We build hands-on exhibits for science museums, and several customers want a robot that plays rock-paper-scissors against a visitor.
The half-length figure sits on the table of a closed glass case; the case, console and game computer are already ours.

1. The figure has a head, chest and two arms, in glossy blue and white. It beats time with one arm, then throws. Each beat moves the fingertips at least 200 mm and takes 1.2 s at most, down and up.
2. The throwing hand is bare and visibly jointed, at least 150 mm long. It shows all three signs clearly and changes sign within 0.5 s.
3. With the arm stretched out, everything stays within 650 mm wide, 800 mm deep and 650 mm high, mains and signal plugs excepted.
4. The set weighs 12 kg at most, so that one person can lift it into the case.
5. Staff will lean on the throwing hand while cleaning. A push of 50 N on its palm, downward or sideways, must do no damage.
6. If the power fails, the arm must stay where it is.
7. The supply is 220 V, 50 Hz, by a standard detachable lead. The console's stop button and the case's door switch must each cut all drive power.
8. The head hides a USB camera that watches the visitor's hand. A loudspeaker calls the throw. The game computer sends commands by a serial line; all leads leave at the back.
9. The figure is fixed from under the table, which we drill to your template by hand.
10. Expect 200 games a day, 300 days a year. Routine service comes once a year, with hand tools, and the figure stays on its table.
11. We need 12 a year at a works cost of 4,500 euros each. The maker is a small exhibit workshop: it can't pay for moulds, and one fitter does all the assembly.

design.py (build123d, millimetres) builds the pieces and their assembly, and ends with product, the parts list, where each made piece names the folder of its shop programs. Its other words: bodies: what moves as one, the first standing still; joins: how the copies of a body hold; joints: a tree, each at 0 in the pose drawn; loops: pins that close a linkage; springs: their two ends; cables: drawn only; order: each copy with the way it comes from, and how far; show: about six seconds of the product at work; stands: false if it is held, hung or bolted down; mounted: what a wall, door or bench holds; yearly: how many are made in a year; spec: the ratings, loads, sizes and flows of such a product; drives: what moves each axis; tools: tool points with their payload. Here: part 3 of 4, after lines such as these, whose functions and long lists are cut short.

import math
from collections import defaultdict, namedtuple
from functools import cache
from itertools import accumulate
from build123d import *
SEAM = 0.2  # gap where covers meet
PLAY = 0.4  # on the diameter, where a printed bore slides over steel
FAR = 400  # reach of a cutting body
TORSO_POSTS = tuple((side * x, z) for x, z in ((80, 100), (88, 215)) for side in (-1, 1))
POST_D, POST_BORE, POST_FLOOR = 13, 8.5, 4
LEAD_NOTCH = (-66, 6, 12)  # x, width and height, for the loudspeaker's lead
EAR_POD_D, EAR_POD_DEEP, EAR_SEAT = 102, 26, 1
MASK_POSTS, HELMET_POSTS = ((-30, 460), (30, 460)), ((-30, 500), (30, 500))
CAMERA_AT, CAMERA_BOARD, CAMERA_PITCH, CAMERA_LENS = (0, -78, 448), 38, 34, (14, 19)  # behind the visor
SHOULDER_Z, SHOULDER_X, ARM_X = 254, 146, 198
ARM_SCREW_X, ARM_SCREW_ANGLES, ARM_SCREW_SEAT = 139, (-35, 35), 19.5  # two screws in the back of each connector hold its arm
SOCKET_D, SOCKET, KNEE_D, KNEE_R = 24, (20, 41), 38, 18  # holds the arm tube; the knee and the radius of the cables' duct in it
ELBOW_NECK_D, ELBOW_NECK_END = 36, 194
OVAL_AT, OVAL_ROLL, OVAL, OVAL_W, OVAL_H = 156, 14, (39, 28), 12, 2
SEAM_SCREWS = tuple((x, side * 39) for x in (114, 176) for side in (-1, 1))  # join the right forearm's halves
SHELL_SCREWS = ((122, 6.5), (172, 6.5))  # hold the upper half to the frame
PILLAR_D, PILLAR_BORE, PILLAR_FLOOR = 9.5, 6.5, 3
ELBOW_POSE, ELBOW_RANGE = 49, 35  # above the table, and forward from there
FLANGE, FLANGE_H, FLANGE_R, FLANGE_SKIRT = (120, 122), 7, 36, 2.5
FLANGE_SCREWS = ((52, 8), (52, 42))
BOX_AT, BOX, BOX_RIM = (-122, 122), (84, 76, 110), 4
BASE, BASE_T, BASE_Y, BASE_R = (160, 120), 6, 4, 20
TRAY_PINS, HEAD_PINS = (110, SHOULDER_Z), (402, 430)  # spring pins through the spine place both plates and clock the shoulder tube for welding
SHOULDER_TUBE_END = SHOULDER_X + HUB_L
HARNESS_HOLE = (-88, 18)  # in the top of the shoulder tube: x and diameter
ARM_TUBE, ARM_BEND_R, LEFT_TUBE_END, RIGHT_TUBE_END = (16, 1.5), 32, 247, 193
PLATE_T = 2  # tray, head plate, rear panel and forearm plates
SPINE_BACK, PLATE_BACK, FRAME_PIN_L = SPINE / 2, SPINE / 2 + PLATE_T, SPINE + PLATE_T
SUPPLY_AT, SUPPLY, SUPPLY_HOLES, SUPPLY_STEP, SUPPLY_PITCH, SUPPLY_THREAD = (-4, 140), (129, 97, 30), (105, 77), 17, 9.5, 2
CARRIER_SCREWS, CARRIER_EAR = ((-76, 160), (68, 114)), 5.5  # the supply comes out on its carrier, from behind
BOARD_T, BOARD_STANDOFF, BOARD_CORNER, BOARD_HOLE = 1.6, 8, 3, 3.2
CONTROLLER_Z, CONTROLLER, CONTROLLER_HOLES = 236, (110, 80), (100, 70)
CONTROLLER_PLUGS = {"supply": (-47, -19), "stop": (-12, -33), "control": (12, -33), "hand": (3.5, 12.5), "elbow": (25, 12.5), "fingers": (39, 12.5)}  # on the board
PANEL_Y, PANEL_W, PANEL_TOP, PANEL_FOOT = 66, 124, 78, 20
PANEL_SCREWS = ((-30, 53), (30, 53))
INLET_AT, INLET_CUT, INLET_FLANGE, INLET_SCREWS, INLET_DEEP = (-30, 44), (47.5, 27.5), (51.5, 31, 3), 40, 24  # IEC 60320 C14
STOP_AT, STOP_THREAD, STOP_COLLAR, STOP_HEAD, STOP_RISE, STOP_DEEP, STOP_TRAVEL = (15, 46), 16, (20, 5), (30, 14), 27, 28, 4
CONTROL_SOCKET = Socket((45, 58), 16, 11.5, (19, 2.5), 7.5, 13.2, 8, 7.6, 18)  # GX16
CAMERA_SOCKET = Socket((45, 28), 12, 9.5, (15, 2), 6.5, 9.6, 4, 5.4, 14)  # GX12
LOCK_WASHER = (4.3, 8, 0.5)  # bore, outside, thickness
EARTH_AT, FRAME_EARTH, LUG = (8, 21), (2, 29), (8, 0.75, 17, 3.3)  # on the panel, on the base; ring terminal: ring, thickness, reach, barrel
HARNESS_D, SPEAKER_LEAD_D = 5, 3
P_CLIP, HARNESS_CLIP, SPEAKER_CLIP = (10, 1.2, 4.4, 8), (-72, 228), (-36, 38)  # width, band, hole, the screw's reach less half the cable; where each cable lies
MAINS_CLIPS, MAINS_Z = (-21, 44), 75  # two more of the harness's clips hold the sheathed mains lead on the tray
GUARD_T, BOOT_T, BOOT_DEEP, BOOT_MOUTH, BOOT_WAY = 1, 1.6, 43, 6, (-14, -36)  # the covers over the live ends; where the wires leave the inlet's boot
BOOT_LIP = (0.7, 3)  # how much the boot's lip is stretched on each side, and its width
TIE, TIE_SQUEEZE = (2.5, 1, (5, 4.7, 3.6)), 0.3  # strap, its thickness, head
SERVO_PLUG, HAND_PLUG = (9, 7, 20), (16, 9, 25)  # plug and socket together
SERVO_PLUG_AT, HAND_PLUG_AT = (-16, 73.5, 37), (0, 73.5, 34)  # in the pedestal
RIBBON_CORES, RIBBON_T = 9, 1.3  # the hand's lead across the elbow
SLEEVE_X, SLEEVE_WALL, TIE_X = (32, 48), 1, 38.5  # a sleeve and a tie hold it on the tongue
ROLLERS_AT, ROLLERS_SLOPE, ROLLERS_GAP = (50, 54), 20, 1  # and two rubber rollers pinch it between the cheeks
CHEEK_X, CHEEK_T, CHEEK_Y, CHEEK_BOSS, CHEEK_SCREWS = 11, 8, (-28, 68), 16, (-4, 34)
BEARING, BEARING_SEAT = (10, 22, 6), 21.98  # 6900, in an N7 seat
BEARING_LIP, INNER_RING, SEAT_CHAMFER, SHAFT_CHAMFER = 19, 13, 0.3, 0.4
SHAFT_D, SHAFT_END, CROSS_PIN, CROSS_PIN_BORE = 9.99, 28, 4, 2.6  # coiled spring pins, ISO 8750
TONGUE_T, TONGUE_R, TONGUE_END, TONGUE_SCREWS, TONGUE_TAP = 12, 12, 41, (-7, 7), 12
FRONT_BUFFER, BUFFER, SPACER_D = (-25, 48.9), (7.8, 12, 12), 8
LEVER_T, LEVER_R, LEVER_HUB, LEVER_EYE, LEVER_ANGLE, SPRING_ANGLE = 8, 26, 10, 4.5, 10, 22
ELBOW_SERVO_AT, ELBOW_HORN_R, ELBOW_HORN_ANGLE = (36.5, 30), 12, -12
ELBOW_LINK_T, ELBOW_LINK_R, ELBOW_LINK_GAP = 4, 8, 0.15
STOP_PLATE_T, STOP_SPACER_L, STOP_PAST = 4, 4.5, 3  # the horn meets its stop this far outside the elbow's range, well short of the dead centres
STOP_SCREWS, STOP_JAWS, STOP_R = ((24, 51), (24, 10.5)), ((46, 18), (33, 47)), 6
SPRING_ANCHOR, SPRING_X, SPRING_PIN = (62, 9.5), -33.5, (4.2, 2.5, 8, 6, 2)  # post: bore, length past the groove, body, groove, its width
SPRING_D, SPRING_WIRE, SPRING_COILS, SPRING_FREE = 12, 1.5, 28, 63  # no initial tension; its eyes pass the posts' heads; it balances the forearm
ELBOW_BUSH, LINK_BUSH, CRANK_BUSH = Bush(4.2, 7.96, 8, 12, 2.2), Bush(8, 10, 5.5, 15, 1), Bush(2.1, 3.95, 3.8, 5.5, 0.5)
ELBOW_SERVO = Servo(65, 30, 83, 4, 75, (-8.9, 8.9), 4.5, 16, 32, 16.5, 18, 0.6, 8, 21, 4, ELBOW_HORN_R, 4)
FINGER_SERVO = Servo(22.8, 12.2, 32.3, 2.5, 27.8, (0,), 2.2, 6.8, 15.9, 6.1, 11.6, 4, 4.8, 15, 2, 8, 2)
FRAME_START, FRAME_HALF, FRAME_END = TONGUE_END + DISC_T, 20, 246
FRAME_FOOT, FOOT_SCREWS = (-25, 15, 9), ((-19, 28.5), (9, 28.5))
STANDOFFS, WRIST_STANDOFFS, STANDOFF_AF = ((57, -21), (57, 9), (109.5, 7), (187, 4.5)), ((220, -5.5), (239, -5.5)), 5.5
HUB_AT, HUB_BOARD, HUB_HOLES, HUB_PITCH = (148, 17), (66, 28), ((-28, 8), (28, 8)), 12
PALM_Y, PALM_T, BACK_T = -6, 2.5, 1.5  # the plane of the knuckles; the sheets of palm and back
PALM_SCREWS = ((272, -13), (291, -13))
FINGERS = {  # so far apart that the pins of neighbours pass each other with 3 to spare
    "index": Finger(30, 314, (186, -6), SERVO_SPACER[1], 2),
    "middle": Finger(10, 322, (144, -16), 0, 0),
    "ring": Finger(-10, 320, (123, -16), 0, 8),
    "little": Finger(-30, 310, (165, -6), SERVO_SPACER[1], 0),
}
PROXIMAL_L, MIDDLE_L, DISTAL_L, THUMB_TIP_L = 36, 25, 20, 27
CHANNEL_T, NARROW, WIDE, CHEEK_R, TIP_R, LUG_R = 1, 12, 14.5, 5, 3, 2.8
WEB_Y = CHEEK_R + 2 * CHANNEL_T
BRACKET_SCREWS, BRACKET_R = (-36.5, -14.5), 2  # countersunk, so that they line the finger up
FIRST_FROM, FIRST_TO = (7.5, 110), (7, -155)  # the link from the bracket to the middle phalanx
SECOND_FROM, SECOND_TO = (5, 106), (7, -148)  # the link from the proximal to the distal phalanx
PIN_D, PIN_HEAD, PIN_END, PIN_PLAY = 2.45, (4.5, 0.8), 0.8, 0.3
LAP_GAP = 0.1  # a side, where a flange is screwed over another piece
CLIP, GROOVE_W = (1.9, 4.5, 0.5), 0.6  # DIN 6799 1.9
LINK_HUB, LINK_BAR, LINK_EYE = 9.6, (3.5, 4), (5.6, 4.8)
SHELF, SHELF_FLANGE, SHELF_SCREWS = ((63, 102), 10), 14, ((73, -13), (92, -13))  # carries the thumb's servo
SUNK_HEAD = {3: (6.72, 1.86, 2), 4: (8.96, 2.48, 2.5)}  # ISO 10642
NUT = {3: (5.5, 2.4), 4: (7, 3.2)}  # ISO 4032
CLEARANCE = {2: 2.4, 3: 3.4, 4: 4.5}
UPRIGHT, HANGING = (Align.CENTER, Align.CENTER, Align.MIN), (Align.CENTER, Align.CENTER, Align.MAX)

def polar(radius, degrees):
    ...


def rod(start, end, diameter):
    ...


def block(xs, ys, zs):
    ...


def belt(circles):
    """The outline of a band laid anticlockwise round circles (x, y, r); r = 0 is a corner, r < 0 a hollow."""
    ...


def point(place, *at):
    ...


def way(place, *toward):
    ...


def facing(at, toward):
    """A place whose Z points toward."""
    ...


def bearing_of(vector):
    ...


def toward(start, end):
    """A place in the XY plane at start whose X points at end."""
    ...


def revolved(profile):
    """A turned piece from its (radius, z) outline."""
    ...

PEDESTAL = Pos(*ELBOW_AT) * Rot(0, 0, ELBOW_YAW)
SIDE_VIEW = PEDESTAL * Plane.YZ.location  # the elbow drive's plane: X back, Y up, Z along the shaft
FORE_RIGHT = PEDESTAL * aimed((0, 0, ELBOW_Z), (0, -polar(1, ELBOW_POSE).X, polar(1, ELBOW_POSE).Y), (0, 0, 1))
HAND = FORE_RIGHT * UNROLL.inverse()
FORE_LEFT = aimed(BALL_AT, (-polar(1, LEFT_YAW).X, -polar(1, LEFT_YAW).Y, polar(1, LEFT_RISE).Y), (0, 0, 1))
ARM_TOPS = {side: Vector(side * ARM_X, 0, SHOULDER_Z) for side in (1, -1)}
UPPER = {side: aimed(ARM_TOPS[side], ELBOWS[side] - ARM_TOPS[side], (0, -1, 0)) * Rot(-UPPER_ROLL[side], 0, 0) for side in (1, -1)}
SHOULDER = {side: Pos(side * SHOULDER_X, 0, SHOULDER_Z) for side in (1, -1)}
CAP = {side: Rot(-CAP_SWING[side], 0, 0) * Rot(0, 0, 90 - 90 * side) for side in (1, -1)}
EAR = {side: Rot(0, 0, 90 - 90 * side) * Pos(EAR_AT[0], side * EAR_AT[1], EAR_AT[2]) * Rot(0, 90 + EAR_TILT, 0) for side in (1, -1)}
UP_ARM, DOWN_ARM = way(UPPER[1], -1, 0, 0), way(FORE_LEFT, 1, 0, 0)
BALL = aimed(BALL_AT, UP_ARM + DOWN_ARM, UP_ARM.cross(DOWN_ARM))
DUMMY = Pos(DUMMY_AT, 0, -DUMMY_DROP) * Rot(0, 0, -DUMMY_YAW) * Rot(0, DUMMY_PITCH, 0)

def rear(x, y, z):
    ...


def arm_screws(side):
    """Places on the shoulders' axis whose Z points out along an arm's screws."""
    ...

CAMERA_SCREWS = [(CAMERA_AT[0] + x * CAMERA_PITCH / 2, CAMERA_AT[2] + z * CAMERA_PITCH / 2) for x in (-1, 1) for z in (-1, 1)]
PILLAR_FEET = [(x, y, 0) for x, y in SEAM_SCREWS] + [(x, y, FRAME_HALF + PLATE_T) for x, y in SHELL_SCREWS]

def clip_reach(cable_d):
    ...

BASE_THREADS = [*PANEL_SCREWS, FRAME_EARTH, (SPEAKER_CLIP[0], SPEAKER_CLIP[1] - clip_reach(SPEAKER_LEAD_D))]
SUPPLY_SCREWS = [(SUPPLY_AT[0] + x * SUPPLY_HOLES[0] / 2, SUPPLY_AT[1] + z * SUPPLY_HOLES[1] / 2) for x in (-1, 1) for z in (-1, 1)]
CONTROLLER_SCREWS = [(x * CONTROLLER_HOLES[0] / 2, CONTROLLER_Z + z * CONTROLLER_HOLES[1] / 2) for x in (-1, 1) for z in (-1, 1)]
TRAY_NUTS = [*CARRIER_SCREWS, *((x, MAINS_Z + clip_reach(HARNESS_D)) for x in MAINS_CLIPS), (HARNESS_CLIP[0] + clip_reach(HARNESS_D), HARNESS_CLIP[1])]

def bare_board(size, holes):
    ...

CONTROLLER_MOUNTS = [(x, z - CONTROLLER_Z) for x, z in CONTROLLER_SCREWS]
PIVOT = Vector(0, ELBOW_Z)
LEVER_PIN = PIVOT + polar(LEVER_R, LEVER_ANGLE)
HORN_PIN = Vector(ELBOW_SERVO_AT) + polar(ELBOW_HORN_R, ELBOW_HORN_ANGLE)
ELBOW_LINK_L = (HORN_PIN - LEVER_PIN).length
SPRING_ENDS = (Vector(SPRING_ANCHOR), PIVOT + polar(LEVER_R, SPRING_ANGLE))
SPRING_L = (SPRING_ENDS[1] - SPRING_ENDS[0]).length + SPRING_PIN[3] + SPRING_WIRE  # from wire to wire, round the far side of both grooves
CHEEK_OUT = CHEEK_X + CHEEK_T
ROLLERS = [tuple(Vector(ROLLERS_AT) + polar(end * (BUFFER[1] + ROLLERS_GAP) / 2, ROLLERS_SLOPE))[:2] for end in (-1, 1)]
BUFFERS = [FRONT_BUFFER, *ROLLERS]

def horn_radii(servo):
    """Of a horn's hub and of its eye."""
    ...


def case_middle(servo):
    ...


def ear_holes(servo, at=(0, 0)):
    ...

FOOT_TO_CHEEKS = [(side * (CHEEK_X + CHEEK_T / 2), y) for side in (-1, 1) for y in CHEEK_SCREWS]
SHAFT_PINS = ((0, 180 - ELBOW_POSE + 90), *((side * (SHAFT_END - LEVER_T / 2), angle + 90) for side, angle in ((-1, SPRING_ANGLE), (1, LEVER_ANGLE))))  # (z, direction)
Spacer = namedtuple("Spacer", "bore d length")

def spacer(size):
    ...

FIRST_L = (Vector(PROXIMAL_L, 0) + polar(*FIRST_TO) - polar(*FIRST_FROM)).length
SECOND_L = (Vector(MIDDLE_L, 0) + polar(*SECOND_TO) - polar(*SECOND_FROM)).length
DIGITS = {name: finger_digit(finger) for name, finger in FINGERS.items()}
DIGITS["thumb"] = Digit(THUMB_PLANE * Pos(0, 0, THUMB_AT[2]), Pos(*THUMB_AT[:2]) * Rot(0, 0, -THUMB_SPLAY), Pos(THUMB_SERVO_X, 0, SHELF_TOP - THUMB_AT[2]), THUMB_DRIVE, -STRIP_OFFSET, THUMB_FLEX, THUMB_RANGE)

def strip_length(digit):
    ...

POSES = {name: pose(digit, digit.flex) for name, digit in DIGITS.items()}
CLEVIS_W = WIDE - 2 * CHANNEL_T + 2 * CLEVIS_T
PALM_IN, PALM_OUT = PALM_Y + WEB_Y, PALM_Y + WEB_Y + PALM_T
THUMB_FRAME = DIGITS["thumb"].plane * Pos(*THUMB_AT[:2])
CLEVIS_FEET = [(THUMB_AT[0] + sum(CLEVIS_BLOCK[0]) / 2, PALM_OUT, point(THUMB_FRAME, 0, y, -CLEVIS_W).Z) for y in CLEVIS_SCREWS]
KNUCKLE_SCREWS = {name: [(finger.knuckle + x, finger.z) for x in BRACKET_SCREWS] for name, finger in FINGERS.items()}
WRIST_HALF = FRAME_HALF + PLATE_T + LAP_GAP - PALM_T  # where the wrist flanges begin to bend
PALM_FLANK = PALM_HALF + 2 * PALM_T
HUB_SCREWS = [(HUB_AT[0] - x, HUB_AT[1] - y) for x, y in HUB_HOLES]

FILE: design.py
def p_clip(cable_d):
    """Drawn closed: the cable runs along Y above the origin, and the screw stands at +X."""
    (wide, band, hole, _), reach = P_CLIP, clip_reach(cable_d)
    centre = cable_d / 2 + band
    with BuildPart() as clip:
        with BuildSketch():
            add(belt([(0, wide / 2, 0), (0, -wide / 2, 0), (reach, 0, wide / 2)]))
            with Locations((reach, 0)):
                Circle(hole / 2, mode=Mode.SUBTRACT)
        extrude(amount=2 * band)
        add(rod((0, -wide / 2, centre), (0, wide / 2, centre), 2 * centre))
        add(rod((0, -wide, centre), (0, wide, centre), cable_d), mode=Mode.SUBTRACT)
    return clip.part


RIBBON_W, RIBBON_Z = RIBBON_CORES * RIBBON_T, TONGUE_R + SLEEVE_WALL + RIBBON_T / 2
SLEEVE_SECTION = (RIBBON_W + 2 * SLEEVE_WALL, RIBBON_T + 2 * SLEEVE_WALL)


def make_lead_sleeve():
    """Drawn flat on the ribbon, where it lies on the tongue."""
    with BuildPart() as part:
        with BuildSketch(Plane.YZ.offset(SLEEVE_X[0])), Locations((0, RIBBON_Z)):
            SlotOverall(*SLEEVE_SECTION)
            SlotOverall(RIBBON_W, RIBBON_T, mode=Mode.SUBTRACT)
        extrude(amount=SLEEVE_X[1] - SLEEVE_X[0])
    return part.part


def make_cable_tie():
    """Drawn closed round the tongue and the sleeve."""
    (wide, thick, head), half, r = TIE, TONGUE_T / 2, SLEEVE_SECTION[1] / 2 - TIE_SQUEEZE
    corners = [(-half, -TONGUE_R, 0), (half, -TONGUE_R, 0), *((end * (RIBBON_W - RIBBON_T) / 2, RIBBON_Z, r) for end in (1, -1))]
    with BuildPart() as tie:
        with BuildSketch(Plane.YZ.offset(TIE_X)):
            add(belt([(y, z, size + thick) for y, z, size in corners]))
            add(belt(corners), mode=Mode.SUBTRACT)
        extrude(amount=wide / 2, both=True)
        with Locations((TIE_X, half + (head[2] + thick) / 2, 0)):
            Box(head[1], head[2], head[0])
    return tie.part


def lead_plug(size):
    with BuildPart() as plug:
        Box(*size)
        chamfer(plug.edges().filter_by(Axis.Z).group_by(Axis.Y)[-1], 1.5)  # keyed
    return plug.part


def make_clip():
    groove, outside, thick = CLIP
    with BuildPart() as clip:
        with BuildSketch():
            Circle(outside / 2)
            Circle(groove / 2, mode=Mode.SUBTRACT)
            Polygon((0, -0.42 * groove), (outside, -0.7 * groove), (outside, 0.7 * groove), (0, 0.42 * groove), align=None, mode=Mode.SUBTRACT)
        extrude(amount=thick)
    return clip.part


def make_inner_ring():
    return spacer(Spacer(BEARING[0], INNER_RING, BEARING[2]))


def make_outer_ring():
    bore, outside, wide = BEARING
    return revolved([(INNER_RING / 2 + 0.1, 0.3), (BEARING_LIP / 2, 0.3), (BEARING_LIP / 2, 0), (outside / 2, 0), (outside / 2, wide), (BEARING_LIP / 2, wide), (BEARING_LIP / 2, wide - 0.3), (INNER_RING / 2 + 0.1, wide - 0.3)])


def make_buffer():
    return spacer(Spacer(*BUFFER))


def make_lock_washer():
    return spacer(Spacer(*LOCK_WASHER))


def make_link_bush():
    """The flange's underside lies on z = 0."""
    size, lead_in = LINK_BUSH, 0.8
    with BuildPart() as part:
        with Locations((0, 0, size.rim - size.length)):
            Cylinder(size.d / 2, size.length, align=UPRIGHT)
        chamfer(part.edges().filter_by(GeomType.CIRCLE).sort_by(Axis.Z)[0], lead_in, lead_in * math.tan(math.radians(30)), reference=part.faces().filter_by(GeomType.CYLINDER)[0])
        Cylinder(size.flange / 2, size.rim, align=UPRIGHT)
        Hole(size.bore / 2)
        inner, outer = part.edges().filter_by(GeomType.CIRCLE).group_by(Axis.Z)[-1].sort_by(SortBy.RADIUS)
        chamfer(inner, 0.3 * size.rim)
        fillet(outer, 0.2 * size.rim)
    return part.part


def servo_case(servo):
    """The ears' underside lies on z = 0, the output on the Z axis."""
    with BuildPart() as case:
        with Locations((case_middle(servo), 0, -servo.down)):
            Box(servo.length, servo.width, servo.up + servo.down, align=UPRIGHT)
        fillet(case.edges().filter_by(Axis.Z), servo.width / 20)
        with BuildSketch():
            with Locations((case_middle(servo), 0)):
                RectangleRounded(servo.ears, servo.width, servo.width / 12)
            with Locations(ear_holes(servo)):
                Circle(servo.hole / 2, mode=Mode.SUBTRACT)
        extrude(amount=servo.ear_t)
        with Locations((0, 0, servo.up)):
            Cylinder(servo.collar / 2, servo.collar_h, align=UPRIGHT)
        with Locations((0, 0, servo.up + servo.collar_h)):
            Hole(servo.spline / 2 + 0.05, servo.spline)
    return case.part


def servo_output(servo):
    """The splined shaft with its one-armed metal horn, which points along X."""
    top = servo.up + servo.collar_h
    with BuildPart() as output:
        with Locations((0, 0, top - servo.spline + 0.1)):
            Cylinder(servo.spline / 2, servo.horn_top - top + servo.spline - 0.1, align=UPRIGHT)
        with BuildSketch(Plane.XY.offset(servo.horn_top)):
            add(belt([(x, 0, r) for x, r in zip((0, servo.horn_r), horn_radii(servo))]))
            with Locations((servo.horn_r, 0)):
                Circle(servo.pin / 2, mode=Mode.SUBTRACT)
        extrude(amount=-servo.horn_t)
    return output.part


SUPPLY_TERMINALS = [(SUPPLY[0] / 2 - SUPPLY_STEP / 2, 3 - SUPPLY[1] / 2 + (k + 0.5) * SUPPLY_PITCH, 17) for k in range(7)]  # V+ twice, V- twice, earth, N, L


def make_supply():
    length, wide, high = SUPPLY
    with BuildPart() as supply:
        Box(length, wide, 5, align=UPRIGHT)
        with Locations((-SUPPLY_STEP / 2, 0, 0)):
            Box(length - SUPPLY_STEP, wide, high, align=UPRIGHT)
            with Locations((0, 0, high)), GridLocations(10, 10, 10, 8):
                Cylinder(3, 2, mode=Mode.SUBTRACT)
        with Locations(SUPPLY_TERMINALS):
            Box(SUPPLY_STEP - 2, SUPPLY_PITCH, SUPPLY_TERMINALS[0][2], align=HANGING)
            Cylinder(SUPPLY_PITCH / 3, 2.5, align=UPRIGHT)
        with GridLocations(*SUPPLY_HOLES, 2, 2):
            Cylinder(3 / 2, SUPPLY_THREAD + 1, align=UPRIGHT, mode=Mode.SUBTRACT)
    return supply.part


def make_terminal_cover():
    """Clips over the ends of the supply's terminal strip."""
    (x, _, top), ys = SUPPLY_TERMINALS[0], (SUPPLY_TERMINALS[0][1] - SUPPLY_PITCH / 2, SUPPLY_TERMINALS[-1][1] + SUPPLY_PITCH / 2)
    half, lid = SUPPLY_STEP / 2 - SEAM, top + 3
    with BuildPart() as cover:
        add(block((x - half, x + half + GUARD_T), (ys[0] - GUARD_T, ys[1] + GUARD_T), (top / 2, lid + GUARD_T)))
        add([block((x - half, x + half), ys, (0, lid)), block((x, FAR), ys, (0, top - GUARD_T))], mode=Mode.SUBTRACT)
    return cover.part


INLET_TABS = [(-14, -7), (-14, 7), (-11, 0)]  # L, N, earth


def make_inlet():
    wide, high, thick = INLET_FLANGE
    with BuildPart() as inlet:
        with BuildSketch():
            add(belt([(wide / 2 - 2, 2 - high / 2, 2), (wide / 2 - 2, high / 2 - 2, 2), (0, INLET_SCREWS / 2, 5), (2 - wide / 2, high / 2 - 2, 2), (2 - wide / 2, 2 - high / 2, 2), (0, -INLET_SCREWS / 2, 5)]))
        extrude(amount=thick)
        with BuildSketch():
            RectangleRounded(INLET_CUT[0] - 0.4, INLET_CUT[1] - 0.4, PLATE_T + PLAY)
        extrude(amount=-INLET_DEEP)
        with BuildSketch(Plane.XY.offset(thick)):  # the mouth of IEC 60320 C14
            Polygon((-21.8, -12.3), (-10.2, -12.3), (-5.2, -7.3), (-5.2, 7.3), (-10.2, 12.3), (-21.8, 12.3), align=None)
        extrude(amount=-16.5, mode=Mode.SUBTRACT)
        with Locations([(x, y, -INLET_DEEP - 8) for x, y in INLET_TABS]):
            Box(4, 2, INLET_DEEP + 9, align=UPRIGHT)
        with Locations((0.5, 0, thick)):
            Box(7, 23, 2)  # fuse drawer
        with Locations((14, 0, thick)):
            Box(12.6, 17.6, 6)  # rocker
        with Locations((0, -INLET_SCREWS / 2, thick), (0, INLET_SCREWS / 2, thick)):
            CounterSinkHole(CLEARANCE[3] / 2, SUNK_HEAD[3][0] / 2, counter_sink_angle=90)
    return inlet.part


def make_inlet_boot():
    """Stretched over the inlet's body; the mains lead leaves it above and the earth wire below."""
    wide, high, z = INLET_CUT[0] - PLAY, INLET_CUT[1] - PLAY, BOOT_WAY[1]
    with BuildPart() as boot:
        with BuildSketch(Plane.XY.offset(-BOOT_MOUTH)):
            RectangleRounded(wide + 2 * BOOT_T, high + 2 * BOOT_T, PLATE_T + PLAY + BOOT_T)
        extrude(amount=BOOT_MOUTH - BOOT_DEEP)
        with BuildSketch():
            RectangleRounded(wide, high, PLATE_T + PLAY)
        extrude(amount=BOOT_T - BOOT_DEEP, mode=Mode.SUBTRACT)
        with BuildSketch(Plane.XY.offset(-BOOT_MOUTH)):
            RectangleRounded(wide, high, PLATE_T + PLAY)
            RectangleRounded(wide - 2 * BOOT_LIP[0], high - 2 * BOOT_LIP[0], PLATE_T + PLAY - BOOT_LIP[0], mode=Mode.SUBTRACT)
        extrude(amount=-BOOT_LIP[1])
        add([INLET_PLACE.inverse() * rod(*MAINS_LEAD[:2], HARNESS_D + 1), rod((INLET_TABS[2][0], 0, z), (INLET_TABS[2][0], FAR, z), 4)], mode=Mode.SUBTRACT)
    return boot.part


STOP_SHANK, STOP_STEM, STOP_NUT = 9.5, 13, (19, 4)


def make_stop_body():
    with BuildPart() as body:
        Cylinder(STOP_COLLAR[0] / 2, STOP_COLLAR[1], align=UPRIGHT)
        Cylinder(STOP_THREAD / 2, STOP_SHANK, align=HANGING)
        with Locations((0, 0, -STOP_SHANK)):
            Cylinder(STOP_THREAD / 2 - 1, STOP_DEEP - STOP_SHANK, align=HANGING)  # contacts
        with Locations((0, 0, -STOP_DEEP)), GridLocations(6, 8, 2, 2):
            Box(2.8, 0.5, 6, align=HANGING)
        with Locations((0, 0, STOP_COLLAR[1])):
            Hole(STOP_STEM / 2 + 0.1, 2 * STOP_TRAVEL)
    return body.part


def make_stop_head():
    with BuildPart() as head:
        with Locations((0, 0, STOP_RISE)):
            Cylinder(STOP_HEAD[0] / 2, STOP_HEAD[1], align=HANGING)
        fillet(head.edges().group_by(Axis.Z)[-1], STOP_HEAD[1] / 2)
        with Locations((0, 0, STOP_COLLAR[1] - STOP_TRAVEL)):
            Cylinder(STOP_STEM / 2, STOP_RISE - STOP_HEAD[1], align=UPRIGHT)
    return head.part


def socket(size):
    """A round panel socket; its flange bears on the panel's back at z = 0."""
    with BuildPart() as part:
        Cylinder(size.thread / 2, size.front, align=UPRIGHT)
        Cylinder(size.thread / 2, size.back, align=HANGING)
        Cylinder(size.flange[0] / 2, size.flange[1], align=HANGING)
        with Locations((0, 0, size.front)):
            Hole(size.bore / 2, size.front - 1)
        with Locations((0, 0, -size.back - 4)), PolarLocations(size.circle / 2, size.pins):
            Cylinder(0.5, size.back + size.front + 2, align=UPRIGHT)
    return part.part


def make_earth_lug():
    ring, thick, reach, barrel = LUG
    with BuildPart() as lug:
        with BuildSketch():
            add(belt([(0, 0, ring / 2), (reach - 2, 0, 1)]))
            Circle(4.3 / 2, mode=Mode.SUBTRACT)
        extrude(amount=thick)
        add(rod((ring - 1, 0, barrel / 2), (reach, 0, barrel / 2), barrel))
    return lug.part


def make_camera():
    """The board's front lies on z = 0 and the lens looks toward -z."""
    with BuildPart() as camera:
        add(bare_board((CAMERA_BOARD + 2, CAMERA_BOARD + 2), [(x - CAMERA_AT[0], z - CAMERA_AT[2]) for x, z in CAMERA_SCREWS]))
        Cylinder(CAMERA_LENS[0] / 2, CAMERA_LENS[1], align=HANGING)
        Box(CAMERA_LENS[0] + 2, CAMERA_LENS[0] + 2, 6, align=HANGING)
        with Locations((0, 8, BOARD_T)):
            Box(9, 5, 5, align=UPRIGHT)  # USB plug
    return camera.part


def make_loudspeaker():
    with BuildPart() as box:
        Box(*BOX, align=UPRIGHT)
        fillet(box.edges().filter_by(Axis.Y), BOX_RIM)
        with BuildSketch(Plane.XZ.offset(BOX[1] / 2)):  # the grille cloth lies back in a rim
            with Locations((0, BOX[2] / 2)):
                RectangleRounded(BOX[0] - 2 * BOX_RIM, BOX[2] - 2 * BOX_RIM, 2)
        extrude(amount=-2, mode=Mode.SUBTRACT)
    return box.part


# Layout: the place and the moving body of every copy, what joins it, and its step in the order of assembly
COPIES, BODIES = defaultdict(list), defaultdict(list, frame=[])
JOINS, JOINTS, LOOPS, DRIVES = [], [], [], []
ELBOW_DRIVE = {"rated": 4, "peak": 12, "speed": 125}  # the servo's 5.7 N m and 350 degrees a second, through a crank and lever of 2.2 to 2.7
FINGER_DRIVE = {"rated": 0.06, "peak": 0.19, "speed": 430}  # 0.18 N m and 600 degrees a second, through cranks of 1.1 to 1.4: 1.4 N at an open fingertip
WORLD, OVER = Location(), Rot(180, 0, 0)
EAST, WEST, BACK, FRONT, UP, DOWN = (1, 0, 0), (-1, 0, 0), (0, 1, 0), (0, -1, 0), (0, 0, 1), (0, 0, -1)


def xyz(vector):
    return [round(v, 4) for v in Vector(vector)]


def lay(piece, place=WORLD, body="frame", **joins):
    """Lays one copy and gives its name; glue=, press= and weld= name the copies that it is joined to."""
    COPIES[piece].append(place)
    name = f"{piece}-{len(COPIES[piece])}"
    BODIES[body].append(name)
    JOINS.extend([name, other, kind] for kind, others in joins.items() for other in ([others] if isinstance(others, str) else others))
    return name


def put(copies, comes_from=None, travel=0):
    step = {"put": [copies] if isinstance(copies, str) else list(copies)}
    return step | {"from": xyz(comes_from), "travel": travel} if travel else step


def fit(piece, places, body="frame", travel=20, **joins):
    """The step for like pieces that go in against their own Z."""
    return put([lay(piece, place, body, **joins) for place in places], way(places[0], UP), travel)


def group(name, steps, comes_from, travel):
    return [{"group": name, "steps": steps}, put("@" + name, comes_from, travel)]


def hinge(name, on, moves, place, **more):
    JOINTS.append({"name": name, "type": "hinge", "on": on, "moves": moves, "at": xyz(place.position), "axis": xyz(way(place, UP)), **more})


def loop(first, second, place):
    LOOPS.append({"between": [first, second], "at": xyz(place.position), "axis": xyz(way(place, UP))})


def forward(x, y, z):
    return rear(x, y, z) * OVER


PANEL_IN = PANEL_Y - PLATE_T
SUPPLY_PLACE = rear(SUPPLY_AT[0], PLATE_BACK + PLATE_T, SUPPLY_AT[1])
CONTROLLER_PLACE = rear(0, SPINE_BACK + BOARD_STANDOFF, CONTROLLER_Z) * Rot(0, 0, 180)
INLET_PLACE, STOP_PLACE = (rear(x, PANEL_Y, z) for x, z in (INLET_AT, STOP_AT))
LUG_PLACES = [forward(EARTH_AT[0], PANEL_IN - NUT[4][1] - k * LUG[1], EARTH_AT[1]) * Rot(0, 0, 180 - 180 * k) for k in range(2)]
LUG_PLACES += [Pos(*FRAME_EARTH, BASE_T + k * LUG[1]) * Rot(0, 0, 15 - 40 * k) for k in range(2)]
CAMERA_PLACE = rear(*CAMERA_AT)
HUB_PLACE = HAND * Pos(*HUB_AT, BOARD_STANDOFF - FRAME_HALF) * Rot(0, 0, 180)

ELBOW_SERVO_PLACE = SIDE_VIEW * Pos(*ELBOW_SERVO_AT, CHEEK_X - ELBOW_SERVO.ear_t)
SERVO_PLUG_PLACE, HAND_PLUG_PLACE = PEDESTAL * Pos(SERVO_PLUG_AT), PEDESTAL * Pos(HAND_PLUG_AT)


def rear_panel_steps():
    ears = [INLET_PLACE * Pos(0, end * INLET_SCREWS / 2) for end in (-1, 1)]
    steps = [
        *(fit("Earth lug", [place]) for place in LUG_PLACES[2:]),
        fit("Lock washer", [LUG_PLACES[3] * Pos(0, 0, LUG[1])]), fit("Screw M4x6", [LUG_PLACES[3] * Pos(0, 0, LUG[1] + LOCK_WASHER[2])]),
        fit("Speaker clip", [Pos(*SPEAKER_CLIP, BASE_T) * Rot(0, 0, -90)]), fit("Button screw M4x8", [Pos(*BASE_THREADS[-1], BASE_T + 2 * P_CLIP[1])]),
        put(lay("Rear panel"), UP, 30),
        fit("Screw M4x6", [Pos(x, y, BASE_T + PLATE_T) for x, y in PANEL_SCREWS]),
        fit("Screw M4x12", [rear(EARTH_AT[0], PANEL_Y, EARTH_AT[1])]),
        fit("Nut M4", [forward(EARTH_AT[0], PANEL_IN, EARTH_AT[1])]),
        *(fit("Earth lug", [place]) for place in LUG_PLACES[:2]),
        fit("Lock washer", [LUG_PLACES[1] * Pos(0, 0, LUG[1])]), fit("Nut M4", [LUG_PLACES[1] * Pos(0, 0, LUG[1] + LOCK_WASHER[2])]),
        fit("Mains inlet", [INLET_PLACE], travel=40),
        fit("Sunk screw M3x10", [ear * Pos(0, 0, INLET_FLANGE[2]) for ear in ears]),
        fit("Nut M3", [ear * Pos(0, 0, -PLATE_T) * OVER for ear in ears]),
        put(lay("Inlet boot", INLET_PLACE, press="Mains inlet-1"), FRONT, 30),
        put([lay("Stop body", STOP_PLACE), lay("Stop head", STOP_PLACE, "stop head")], BACK, 40),
        fit("Stop nut", [STOP_PLACE * Pos(0, 0, -PLATE_T) * OVER], travel=36),
    ]
    for name, size in (("Control", CONTROL_SOCKET), ("Camera", CAMERA_SOCKET)):
        place = rear(size.at[0], PANEL_IN, size.at[1])
        steps += [put(lay(f"{name} socket", place), FRONT, 20), fit(f"{name} socket nut", [place * Pos(0, 0, PLATE_T)])]
    JOINTS.append({"name": "stop", "type": "slide", "on": "frame", "moves": "stop head", "at": xyz(STOP_PLACE.position), "axis": FRONT, "range": [0, STOP_TRAVEL], "holds_by": ["Stop head-1", "Stop body-1"]})
    return steps


def frame_steps():
    base = lay("Base plate")
    spine = lay("Spine", weld=base)
    tray, tube = lay("Tray", weld=spine), lay("Shoulder tube", Pos(0, 0, SHOULDER_Z), weld=spine)
    head = lay("Head plate", weld=spine)
    pinned = zip(TRAY_PINS + HEAD_PINS, ([tray], [tray, tube], [head], [head]))
    pins = [lay(f"Spring pin {CROSS_PIN}x{FRAME_PIN_L}", rear(0, -SPINE_BACK, z), press=[spine, *held]) for z, held in pinned]
    clinched = [put([lay("Clinch standoff", rear(x, SPINE_BACK, z), press=tray) for x, z in CONTROLLER_SCREWS], FRONT, 10), fit("Clinch nut", [forward(x, SPINE_BACK, z) for x, z in TRAY_NUTS], press=tray)]
    return [
        put(base), put(spine, UP, 30), put(tube, EAST, 2 * SHOULDER_TUBE_END),
        *group("tray", [put(tray), *clinched], BACK, 30),
        put(head, BACK, 30), put(pins, BACK, 40),
        fit("Tube guide", [Pos(HARNESS_HOLE[0], 0, SHOULDER_Z)], glue=tube),
        *rear_panel_steps(),
    ]


def clip_steps(places):
    return [fit("Harness clip", places), fit("Button screw M3x6", [place * Pos(clip_reach(HARNESS_D), 0, 2 * P_CLIP[1]) for place in places])]


def electrics_steps():
    """All of this is reached from behind, with only the torso's back off."""
    supply = [put(lay("Power supply", SUPPLY_PLACE)), put(lay("Supply carrier"), FRONT, 20), fit("Screw M3x4", [forward(x, PLATE_BACK, z) for x, z in SUPPLY_SCREWS])]
    clips = [rear(x, PLATE_BACK, MAINS_Z) * Rot(0, 0, -90) for x in MAINS_CLIPS]
    return [
        *clip_steps(clips),
        *group("supply", supply, BACK, 40), fit("Button screw M3x6", [rear(x, PLATE_BACK + PLATE_T, z) for x, z in CARRIER_SCREWS]),
        fit("Terminal cover", [SUPPLY_PLACE], clamp="Power supply-1"),
        fit("Controller board", [CONTROLLER_PLACE]),
        fit("Button screw M3x6", [CONTROLLER_PLACE * Pos(x, y, BOARD_T) for x, y in CONTROLLER_MOUNTS]),
    ]


def post_inserts(spots, shell):
    return fit("Insert M4", [rear(x, SPINE_BACK, z) for x, z in spots], press=shell)


def post_screws(spots):
    return fit("Screw M4x12", [rear(x, PLATE_BACK + POST_FLOOR, z) for x, z in spots], travel=90)


def torso_steps():
    front = lay("Torso front")
    ribs = [put(lay(rib, glue=front), (0, -1, rise), 60) for rib, rise in (("Outer rib", 0.17), ("Inner rib", 0.5))]
    return [*group("chest", [put(front), post_inserts(TORSO_POSTS, front), *ribs], FRONT, 150), *electrics_steps()]


def closing_steps():
    """The back goes on last, when the leads from head and arm are plugged in."""
    return [*clip_steps([rear(HARNESS_CLIP[0], PLATE_BACK, HARNESS_CLIP[1])]), put(lay("Torso back"), BACK, 120), post_screws(TORSO_POSTS)]


def head_steps():
    mask, helmet = lay("Mask"), lay("Helmet")
    face = [
        put(mask), post_inserts(MASK_POSTS, mask),
        fit("Camera", [CAMERA_PLACE], travel=30),
        fit("Tapping screw", [rear(x, CAMERA_AT[1] + BOARD_T, z) for x, z in CAMERA_SCREWS]),
        put(lay("Visor", glue=mask), FRONT, 90), put(lay("Neck", glue=mask), DOWN, 40),
    ]
    shell = [put(helmet), post_inserts(HELMET_POSTS, helmet)]
    for place in EAR.values():
        seat = place * Pos(0, 0, -EAR_SEAT)
        shell += [fit("Ear ring", [seat], glue=helmet), fit("Ear cap", [seat], glue=helmet)]
    return [*group("face", face, UP, 230), *group("helmet", shell, FRONT, 200), put(lay("Helmet back"), BACK, 100), post_screws(MASK_POSTS + HELMET_POSTS)]


def arm_steps(side, tube, steps):
    """Sleeve, cuffs and shoulder go onto an arm's tube from above; then the arm goes onto the shoulder tube."""
    name, up = "Left" if side > 0 else "Right", way(UPPER[side], WEST)
    lower = lay("Lower cuff", UPPER[side], glue=tube)
    arm = lay("Upper arm", UPPER[side], glue=lower)
    upper = lay("Upper cuff", UPPER[side], glue=[arm, tube])
    shoulder_rim = lay(f"{name} shoulder", SHOULDER[side], glue=tube)
    cap = SHOULDER[side] * CAP[side]
    steps = [*steps, put(lower, up, 200), put(arm, up, 170), put(upper, up, 80), put(shoulder_rim, up, 80), put(lay("Shoulder cap", cap, glue=shoulder_rim), way(cap, 1, 0, 1).normalized(), 60)]
    return [*group(f"{name.lower()} arm", steps, (side, 0, 0), 80), *(fit("Button screw M3x10", [Pos(0, 0, SHOULDER_Z) * place * Pos(0, 0, ARM_SCREW_SEAT)]) for place in arm_screws(side))]


def left_arm_steps():
    tube = lay("Left arm tube", BALL)
    elbow = lay("Left elbow cuff", FORE_LEFT, glue=tube)
    forearm = lay("Left forearm", FORE_LEFT, glue=elbow)
    wrist = lay("Left wrist cuff", FORE_LEFT, glue=[forearm, tube])
    ball = lay("Elbow ball", BALL, glue=tube)
    return arm_steps(1, tube, [
        put(tube), put(ball, way(BALL, UP), 40), put(lay("Elbow ball", BALL * OVER, glue=[ball, tube]), way(BALL, DOWN), 40),
        put(elbow, DOWN_ARM, 200), put(forearm, DOWN_ARM, 190), put(wrist, DOWN_ARM, 50),
        put(lay("Left hand", FORE_LEFT, glue=wrist), way(FORE_LEFT * DUMMY, EAST), 40), fit("Oval trim", [FORE_LEFT * Rot(-OVAL_ROLL, 0, 0)], glue=forearm),
    ])


def right_arm_steps():
    tube = lay("Right arm tube", UPPER[-1])
    return [*arm_steps(-1, tube, [put(tube)]), fit("End guide", [UPPER[-1] * facing((ELBOW_NECK_END, 0, 0), EAST)], glue="Lower cuff-1")]


def beside(spot, z, side=1):
    """A place in the elbow drive's plane whose Z points to that side."""
    return SIDE_VIEW * Pos(*tuple(spot)[:2], z) * Rot(90 - 90 * side, 0, 0)


def buffer_steps(spot, comes_from):
    """A spacer between the cheeks, with its rubber sleeve."""
    core = lay("Cheek spacer", beside(spot, -CHEEK_X))
    return group(core.lower(), [put(core), fit("Buffer", [beside(spot, -BUFFER[2] / 2)], press=core)], comes_from, 50)


def elbow_steps():
    cheeks = {1: lay("Drive cheek", SIDE_VIEW), -1: lay("Spring cheek", SIDE_VIEW)}
    shaft, across = lay("Elbow shaft", beside(PIVOT, 0), "forearm"), {side: way(SIDE_VIEW, 0, 0, side) for side in (1, -1)}

    def bearing(side):
        seat = beside(PIVOT, side * CHEEK_X, side)
        return put([lay("Bearing outer ring", seat, press=cheeks[side]), lay("Bearing inner ring", seat, "forearm")], across[-side], 15)

    def pinned(piece, station, length):
        z, angle = station
        hub = beside(PIVOT, z) * Rot(0, 0, angle - 90)
        part = lay(piece, hub, "forearm")
        return [put(part, across[-1 if z < 0 else 1], 40), fit(f"Spring pin {CROSS_PIN}x{length}", [hub * rear(0, -length / 2, 0)], "forearm", 30, press=[part, shaft])]

    def post(piece, spot, z, screw_name, body):
        return [fit(piece, [beside(spot, -z, -1)], body), fit(screw_name, [beside(spot, SPRING_X - SPRING_PIN[1], -1)], body, 30)]

    case, horn = lay("Elbow servo case", ELBOW_SERVO_PLACE), lay("Elbow servo output", ELBOW_SERVO_PLACE * Rot(0, 0, ELBOW_HORN_ANGLE), "elbow horn")
    link = SIDE_VIEW * toward(HORN_PIN, LEVER_PIN) * Pos(0, 0, SHAFT_END + ELBOW_LINK_GAP + LINK_BUSH.rim)
    bar = lay("Elbow link", link, "elbow link")
    bushed = [put(bar), fit("Link bush", [link * Pos(x, 0) * OVER for x in (0, ELBOW_LINK_L)], "elbow link", press=bar)]
    spring = SIDE_VIEW * toward(*SPRING_ENDS) * Pos(-(SPRING_PIN[3] + SPRING_WIRE) / 2, 0, SPRING_X) * Plane.YZ.location
    axle = [put(shaft), *pinned("Tongue", SHAFT_PINS[0], 2 * TONGUE_R), *(fit("Shaft ring", [beside(PIVOT, side * TONGUE_T / 2, side)], "forearm", 30) for side in (1, -1))]
    fork = [
        put(cheeks[1]), bearing(1),
        *group("axle", axle, across[-1], 50),
        *(step for spot in BUFFERS[:2] for step in buffer_steps(spot, across[-1])),
        *group("spring cheek", [put(cheeks[-1]), bearing(-1), *post("Cheek post", SPRING_ANCHOR, CHEEK_OUT, "Button screw M4x25", "frame")], across[-1], 30),
        fit("Screw M4x35", [beside(spot, -CHEEK_OUT, -1) for spot in BUFFERS[:2]], travel=40),
        *pinned("Lever", SHAFT_PINS[1], 2 * LEVER_HUB), *post("Lever post", SPRING_ENDS[1], SHAFT_END, "Button screw M4x16", "forearm"),
        *pinned("Lever", SHAFT_PINS[2], 2 * LEVER_HUB),
        put([case, horn], across[-1], 70),
        fit("Screw M4x10", [beside(spot, CHEEK_X - ELBOW_SERVO.ear_t, -1) for spot in ear_holes(ELBOW_SERVO, ELBOW_SERVO_AT)], travel=45),
        fit("Stop spacer", [beside(spot, CHEEK_OUT) for spot in STOP_SCREWS]), fit("Horn stop", [SIDE_VIEW]),
        fit("Sunk screw M4x16", [beside(spot, CHEEK_OUT + STOP_SPACER_L + STOP_PLATE_T) for spot in STOP_SCREWS]),
        *group("link", bushed, across[1], 20),
        fit("Elbow bush", [beside(HORN_PIN, SHAFT_END)], "elbow horn"), fit("Button screw M4x12", [beside(HORN_PIN, SHAFT_END + ELBOW_BUSH.length)], "elbow horn"),
        fit("Elbow bush", [beside(LEVER_PIN, SHAFT_END)], "forearm"), fit("Button screw M4x16", [beside(LEVER_PIN, SHAFT_END + ELBOW_BUSH.length)], "forearm"),
        put(lay("Elbow spring", spring), across[-1], 20),
        put(lay("Elbow foot", PEDESTAL), DOWN, 20),  # after the spring, whose lower eye needs this room to pass over its post's head
        fit("Sunk screw M4x12", [PEDESTAL * Pos(x, y) * OVER for x, y in FOOT_TO_CHEEKS]),
    ]
    hinge("elbow", "frame", "forearm", beside(PIVOT, 0), range=[0, ELBOW_RANGE])
    hinge("elbow horn", "frame", "elbow horn", ELBOW_SERVO_PLACE)
    hinge("elbow link", "elbow horn", "elbow link", link)
    loop("elbow link", "forearm", link * Pos(ELBOW_LINK_L, 0))
    DRIVES.append({"joint": "elbow", "by": [case, horn], **ELBOW_DRIVE})
    return fork, [point(spring, 0, 0, z) for z in (0, SPRING_L)]


def digit_steps(name, pieces, root_grip, root_steps, comes_from):
    """One digit, pinned up on the bench on what root_steps prepare; pieces are its phalanges."""
    digit, at = DIGITS[name], POSES[name]
    plane = HAND * digit.plane
    near, middle, far, first, second, horn, rod_body = (f"{name} {part}" for part in ("proximal", "middle", "distal", "first link", "second link", "horn", "strip"))

    def pins(places, body, grip):
        heads = [plane * place * Pos(0, 0, -grip / 2) for place in places]
        laid = [lay({NARROW: "Drive pin", WIDE: "Pivot pin", CLEVIS_W: "Thumb pin"}[grip], head, body) for head in heads]
        clips = [head * Pos(0, 0, grip + PIN_PLAY + (GROOVE_W - CLIP[2]) / 2) * Rot(0, 0, turn) for head, turn in zip(heads, (0, 0, 180))]
        return [put(laid, way(plane, DOWN), 25), *(put(lay("E-clip", clip, body), way(clip, WEST), 4) for clip in clips)]

    def pressed(place, body, into):
        return fit("Dowel 2x12", [plane * place * Pos(0, 0, -NARROW / 2)], body, press=into)

    def phalanx_in(piece, place, body, side):
        return put(lay(piece, plane * place, body), way(plane * place, side), 25)

    joint, anchor = at.proximal * Pos(PROXIMAL_L, 0), digit.root * Pos(polar(*FIRST_FROM))
    hinge(name, "forearm", near, plane * digit.root, range=[-digit.flex, digit.range - digit.flex])
    hinge(middle, near, middle, plane * joint)
    hinge(first, "forearm", first, plane * at.first)
    hinge(horn, "forearm", horn, plane * at.horn)
    hinge(rod_body, horn, rod_body, plane * at.strip)
    loop(first, middle, plane * at.first * Pos(FIRST_L, 0))
    loop(rod_body, near, plane * at.strip * Pos(strip_length(digit), 0))
    steps = [*root_steps, phalanx_in(pieces[0], at.proximal, near, EAST)]
    proximal, bar = steps[-1]["put"][0], lay(f"{name.title()} strip", plane * at.strip, rod_body)
    eye = plane * at.strip * Pos(strip_length(digit), 0) * (OVER if digit.strip_z > 0 else WORLD)
    bushed = [put(bar), fit("Knuckle bush", [eye * Pos(0, 0, -LINK_HUB / 2)], rod_body, glue=bar)]
    steps += [
        phalanx_in("First link", at.first, first, FRONT), *pins([digit.root * Rot(0, 0, 90), anchor * Rot(0, 0, -90)], "forearm", root_grip),
        *group(rod_body, bushed, way(plane * at.strip, FRONT), 25), *pins([at.proximal * Pos(polar(*digit.drive)) * Rot(0, 0, 180 + digit.drive[1])], near, NARROW),
    ]
    knuckles = [at.middle * Rot(0, 0, -90), at.middle * Pos(polar(*FIRST_TO)) * Rot(0, 0, 90)]
    if len(pieces) == 3:
        steps += [phalanx_in("Second link", at.second, second, EAST), pressed(at.second, near, proximal), phalanx_in(pieces[2], at.distal, far, BACK)]
        steps.append(pressed(at.distal * Pos(polar(*SECOND_TO)), far, steps[-1]["put"][0]))
        knuckles.append(at.middle * Pos(MIDDLE_L, 0))
        hinge(f"{name} tip", middle, far, plane * at.distal)
        hinge(second, near, second, plane * at.second)
        loop(second, far, plane * at.second * Pos(SECOND_L, 0))
    steps += [phalanx_in(pieces[1], at.middle, middle, BACK), *pins(knuckles, middle, WIDE)]
    return group(name, steps, comes_from, 80)


def horn_place(name):
    """The servo's place, turned with its horn."""
    digit = DIGITS[name]
    turn = bearing_of(way(digit.servo.inverse() * POSES[name].horn, EAST))
    return HAND * digit.plane * digit.servo * Rot(0, 0, turn)


def servo_steps(name, spaced):
    """A finger's servo goes in from behind its ears; the thumb's stands on its shelf."""
    place, thumb = HAND * DIGITS[name].plane * DIGITS[name].servo, name == "thumb"
    ears = [place * Pos(spot) for spot in ear_holes(FINGER_SERVO)]
    servo = [lay("Finger servo case", place, "forearm"), lay("Finger servo output", horn_place(name), f"{name} horn")]
    DRIVES.append({"joint": name, "by": servo, **FINGER_DRIVE})
    spacers = [fit("Servo spacer", [ear * Pos(0, 0, FINGER_SERVO.ear_t + spaced) * OVER for ear in ears], "forearm")] if spaced else []
    heads = [ear * Pos(0, 0, FINGER_SERVO.ear_t) if thumb else ear * OVER for ear in ears]
    return [*spacers, put(servo, way(heads[0], UP), 30), fit("Screw M2x12" if spaced else "Screw M2x5", heads, "forearm", 30)]


def crank_steps(name):
    face = horn_place(name) * Pos(FINGER_SERVO.horn_r, 0, FINGER_SERVO.horn_top)
    return [fit("Crank bush", [face], f"{name} horn", 50), fit("Screw M2x6", [face * Pos(0, 0, CRANK_BUSH.length)], f"{name} horn", 50)]


def outside(spots, side, half=FRAME_HALF + PLATE_T):
    """Places on the forearm frame's side whose Z points outward."""
    return [HAND * Pos(x, y, side * half) * Rot(90 - 90 * side, 0, 0) for x, y in spots]


def clinch_nuts(spots, side, half, sheet):
    """The step for nuts that are pressed into a sheet of the forearm from inside."""
    return fit("Clinch nut", [place * OVER for place in outside(spots, side, half)], "forearm", 8, press=sheet)


def hub_steps():
    """The board slides in between the plates on its pillars, and is screwed from outside."""
    pillars = [put(lay("Hub board", HUB_PLACE, "forearm")), put([lay("Board pillar", HAND * Pos(x, y, -FRAME_HALF), "forearm") for x, y in HUB_SCREWS], way(HAND, DOWN), 10)]
    pillars.append(fit("Button screw M3x5", [HUB_PLACE * Pos(x, y, BOARD_T) for x, y in HUB_HOLES], "forearm"))
    return [*group("hub", pillars, way(HAND, BACK), 50), fit("Button screw M3x5", outside(HUB_SCREWS, -1), "forearm")]


def forearm_steps():
    along, body = way(HAND, EAST), "forearm"
    lower, upper, shelf = (lay(piece, HAND, body) for piece in ("Lower plate", "Upper plate", "Thumb shelf"))
    frame = [
        put(lower),
        fit("Standoff", [HAND * Pos(x, y, -FRAME_HALF) for x, y in STANDOFFS + WRIST_STANDOFFS], body),
        fit("Button screw M3x6", outside(STANDOFFS, -1), body),
        *group("thumb servo", [put(shelf), clinch_nuts(SHELF_SCREWS, 1, FRAME_HALF - PLATE_T, shelf), *servo_steps("thumb", 0)], way(HAND, BACK), 60),
        *group("upper plate", [put(upper), clinch_nuts(SHELL_SCREWS, 1, FRAME_HALF, upper)], way(HAND, UP), 20), fit("Button screw M3x6", outside(STANDOFFS + SHELF_SCREWS, 1), body),
    ]
    return [
        put(lay("Forearm disc", FORE_RIGHT, body), along, 20),
        fit("Screw M4x12", [FORE_RIGHT * facing((FRAME_START, 0, z), EAST) for z in TONGUE_SCREWS], body),
        *group("forearm frame", frame, along, 60),
        fit("Screw M3x6", [HAND * facing((FRAME_START + PLATE_T, y, side * z), EAST) for side in (-1, 1) for y, z in FOOT_SCREWS], body),
        *(step for name, finger in FINGERS.items() for step in servo_steps(name, finger.spacer)),
    ]


def hand_steps():
    body, palm_side, back_side = "forearm", way(HAND, BACK), way(HAND, FRONT)
    palm = lay("Palm plate", HAND, body)
    steps = group("palm", [put(palm), *(clinch_nuts(PALM_SCREWS, side, PALM_FLANK - PALM_T, palm) for side in (1, -1))], palm_side, 40)
    steps += [fit("Button screw M3x10", outside(WRIST_STANDOFFS, side, WRIST_HALF + 2 * PALM_T), body) for side in (1, -1)]

    def finger_steps(name):
        root = HAND * DIGITS[name].plane * DIGITS[name].root
        bracket = lay("Knuckle bracket", root, body)
        nuts = fit("Clinch nut", [root * forward(x, WEB_Y - CHANNEL_T, 0) for x in BRACKET_SCREWS], body, press=bracket)
        finger = digit_steps(name, ("Proximal", "Middle phalanx", "Distal"), WIDE, [put(bracket), nuts], back_side)
        if name in ("index", "little"):  # these pass inside the palm's clinch nuts, and are then slid outward
            finger[-1] = put("@" + name) | {"path": [xyz(way(HAND, 0, 0, -math.copysign(CHANNEL_T, FINGERS[name].z))), xyz(back_side * finger[-1]["travel"])]}
        return [*finger, fit("Sunk screw M3x6", [HAND * rear(x, PALM_OUT, z) for x, z in KNUCKLE_SCREWS[name]], body), *crank_steps(name)]

    steps += finger_steps("index")  # in this order no digit or strip lies yet across the next one's screws
    base = lay("Thumb base", HAND * THUMB_FRAME, body)
    inserts = fit("Insert M3", [HAND * forward(*foot) for foot in CLEVIS_FEET], body, press=base)
    steps += digit_steps("thumb", ("Thumb root", "Thumb tip"), CLEVIS_W, [put(base), inserts], palm_side)
    steps += [fit("Button screw M3x8", [HAND * forward(x, PALM_IN, z) for x, _, z in CLEVIS_FEET], body), *crank_steps("thumb")]
    steps += [step for name in ("little", "middle", "ring") for step in finger_steps(name)]
    return [*steps, put(lay("Hand back", HAND, body), back_side, 40), *(fit("Button screw M3x6", outside(PALM_SCREWS, side, PALM_FLANK + LAP_GAP + BACK_T), body) for side in (1, -1))]


def ribbon_steps():
    """The ribbon goes in with its plugs on, through the disc's window, and is then held on both sides of the elbow."""
    sleeve = lay("Lead sleeve", FORE_RIGHT, "forearm")
    return [
        put(sleeve, way(FORE_RIGHT, WEST), 20), put(lay("Cable tie", FORE_RIGHT, "forearm", clamp=sleeve, tie="Tongue-1")) | {"in_place": "tied"},
        *buffer_steps(ROLLERS[1], way(SIDE_VIEW, polar(1, ROLLERS_SLOPE))), fit("Screw M4x35", [beside(ROLLERS[1], -CHEEK_OUT, -1)], travel=40),
    ]


def cover_steps():
    steps = []
    for half, side in (("bottom", -1), ("top", 1)):
        shell = lay(f"Right forearm {half}", HAND, "forearm")
        parts = [put(shell), put(lay(f"Right wrist {half}", HAND, "forearm", glue=shell), way(HAND, EAST), 20)]
        parts.append(put(lay("Right elbow cuff", HAND * Rot(90 - 90 * side, 0, 0), "forearm", glue=shell), way(HAND, WEST), 20))
        if side < 0:
            parts.append(fit("Insert M3", [HAND * Pos(x, y) for x, y in SEAM_SCREWS], "forearm", press=shell))
        steps += group(f"forearm {half}", parts, way(HAND, 0, 0, side), 60)
    return [*steps, fit("Screw M3x8", [HAND * Pos(x, y, z + PILLAR_FLOOR) for x, y, z in PILLAR_FEET], "forearm", 50)]


def pedestal_steps():
    halves = [put(lay(name, PEDESTAL), way(PEDESTAL, side, 0, 0), 62) for name, side in (("Pedestal inner", 1), ("Pedestal outer", -1))]
    return [put([lay("Servo plug", SERVO_PLUG_PLACE), lay("Hand plug", HAND_PLUG_PLACE)], BACK, 20), *halves, fit("Button screw M3x6", [PEDESTAL * Pos(side * x, y, FLANGE_H) for side in (-1, 1) for x, y in FLANGE_SCREWS])]


FORK_STEPS, SPRING_HOOKS = elbow_steps()
ORDER = [
    *frame_steps(), *torso_steps(), *head_steps(), *right_arm_steps(),
    *group("right forearm", [*FORK_STEPS, *forearm_steps(), *hand_steps(), *hub_steps(), *ribbon_steps(), *cover_steps()], FRONT, 200),
    *pedestal_steps(), *left_arm_steps(), *closing_steps(), put(lay("Loudspeaker", Pos(*BOX_AT)), BACK, 50),
]


# Cable ways
PLUG_H, TERMINAL_PITCH = 7, 5  # where a lead leaves its plug on a board; between the poles of a screw terminal
RIBBON_CROWN = (31, 89.5, 165)  # of its arch with the forearm up: y, z and heading
HUB_PLUGS = {name: (HUB_PITCH * k, -7) for k, name in enumerate(("index", "little", "middle", "ring", "thumb"), -2)} | {"harness": (0, 7)}


def run(place, *spots, body="frame"):
    return [(body, point(place, *spot)) for spot in spots]


def cable(d, colour, corners):
    """A cable along straight runs, rounded to three and a half diameters at each corner."""
    (first, start), (last, end) = corners[0], corners[-1]
    through = [(first, start, corners[1][1] - start)]
    for (_, before), (body, at), (_, after) in zip(corners, corners[1:], corners[2:]):
        come, go = (at - before).normalized(), (after - at).normalized()
        reach = 3.5 * d * math.tan(math.radians(come.get_angle(go) / 2))
        through += [(body, at - come * reach, come), (body, at + go * reach, go)]
    through.append((last, end, end - corners[-2][1]))
    return {"d": d, "finish": f"{colour} plastic", "through": [[body, xyz(at), xyz(heading.normalized())] for body, at, heading in through]}


def cores(d, colours, corners):
    """Several wires laid side by side."""
    return [cable(d, colour, [(body, at + Vector(1, 1, 1) * 0.6 * d * (k - (len(colours) - 1) / 2)) for body, at in corners]) for k, colour in enumerate(colours)]


def plug(name, rise, shift=0):
    """From a plug on the controller, straight up off the board."""
    x, y = CONTROLLER_PLUGS[name]
    return run(CONTROLLER_PLACE, (x, y + shift, PLUG_H), (x, y + shift, PLUG_H + rise))


def terminal(k, reach):
    """Out of the supply's k-th screw terminal."""
    x, y, z = SUPPLY_TERMINALS[k]
    return run(SUPPLY_PLACE, (x + SUPPLY_STEP / 2 - 1, y, z - 4), (x + SUPPLY_STEP / 2 + reach, y, z - 4))


def inlet_tab(k, to):
    """From a flag terminal on the inlet's k-th tab, to a level inside or beyond the boot."""
    x, y = INLET_TABS[k]
    return run(INLET_PLACE, (x, y, -INLET_DEEP - 7), (x, to, BOOT_WAY[1]))


def lug_barrel(k):
    return run(LUG_PLACES[k], *((LUG[2] + more, 0, LUG[3] / 2) for more in (0, 10)))


def socket_cups(size, shift, reach):
    return run(rear(size.at[0] + shift, PANEL_IN, size.at[1]), (0, 0, -size.back - 4), (0, 0, -size.back - 4 - reach))


def through_right_arm(shift, past):
    """Into the shoulder tube, round the knee in the shoulder, down the arm tube and past its end; shift keeps two cables side by side."""
    aside, knee = way(UPPER[-1], UP) * shift, 0.6 * KNEE_R
    spots = [Vector(HARNESS_HOLE[0] + 14, 0, SHOULDER_Z + 28), Vector(HARNESS_HOLE[0] - 8, 0, SHOULDER_Z), ARM_TOPS[-1] + Vector(knee, 0, 0), *(point(UPPER[-1], x, 0, 0) for x in (knee, RIGHT_TUBE_END + past))]
    return run(WORLD, *(spot + aside for spot in spots))


def hub_plug(name, shift=0):
    x, y = HUB_PLUGS[name]
    return run(HUB_PLACE, (x + shift, y, 2 * PLUG_H), (x + shift, y, PLUG_H), body="forearm")


def ribbon_core(k):
    """From the hand's plug to the rollers, in a free arch to the tongue, and from the disc on as a loose core to the hub board."""
    across, (_, back, level) = (k - RIBBON_CORES // 2) * RIBBON_T, HAND_PLUG_AT
    below = Vector(ROLLERS_AT) + polar(4, ROLLERS_SLOPE - 90)
    turns = [(back, level - HAND_PLUG[2] / 2), (back, 12), (back - 10, 12), (back - 10, 42), (below.X, below.Y), ROLLERS_AT]
    fixed = cable(RIBBON_T, "black", run(PEDESTAL, *((across, y, z) for y, z in turns)))
    bunch = [(x, y + (k // 3 - 1) * RIBBON_T, z + (k % 3 - 1) * RIBBON_T) for x, y, z in ((68, -11, 11), (108, -11, 10), (126, 6, 6))]
    flat = run(FORE_RIGHT, (SLEEVE_X[0], across, RIBBON_Z), (SLEEVE_X[1] + 2, across, RIBBON_Z), body="forearm")
    moving = cable(RIBBON_T, "black", [*flat, *run(HAND, *bunch, body="forearm"), *hub_plug("harness", 2 * across)])
    crown = ["frame", xyz(point(PEDESTAL, across, *RIBBON_CROWN[:2])), xyz(way(SIDE_VIEW, polar(1, RIBBON_CROWN[2])))]
    return fixed | {"through": [*fixed["through"], crown, *moving["through"]]}


SERVO_CORES = ("brown", "red", "orange")


def servo_lead(name, *spots):
    """From the end of a servo's case, by way of spots in the forearm, to its plug on the hub board."""
    out = run(HAND * DIGITS[name].plane * DIGITS[name].servo, *((FINGER_SERVO.axis + more, 0, 5 - FINGER_SERVO.down) for more in (0, 7)), body="forearm")
    return cores(1.1, SERVO_CORES, [*out, *run(HAND, *spots, body="forearm"), *hub_plug(name)])


CLIP_RISE = {d: d / 2 + P_CLIP[1] for d in (HARNESS_D, SPEAKER_LEAD_D)}
MAINS_LEAD = [point(INLET_PLACE, BOOT_WAY[0], -10, BOOT_WAY[1]), *((x, PLATE_BACK + CLIP_RISE[HARNESS_D], MAINS_Z) for x in (-44, 68)), (68, 32, 108)]
SPEAKER_LEAD = [(62, 42, 38), (30, 46, 13), *((x, SPEAKER_CLIP[1], BASE_T + CLIP_RISE[SPEAKER_LEAD_D]) for x in (-15, LEAD_NOTCH[0])), (LEAD_NOTCH[0], 72, 9), (LEAD_NOTCH[0], 84, 2.5), (LEAD_NOTCH[0], BOX_AT[1], 2.5)]
HARNESS_BOW = [*((HARNESS_CLIP[0], PLATE_BACK + CLIP_RISE[HARNESS_D], z) for z in (214, 245)), (-48, 40, 287), (-58, 0, 303)]  # its sheath begins just under the clip
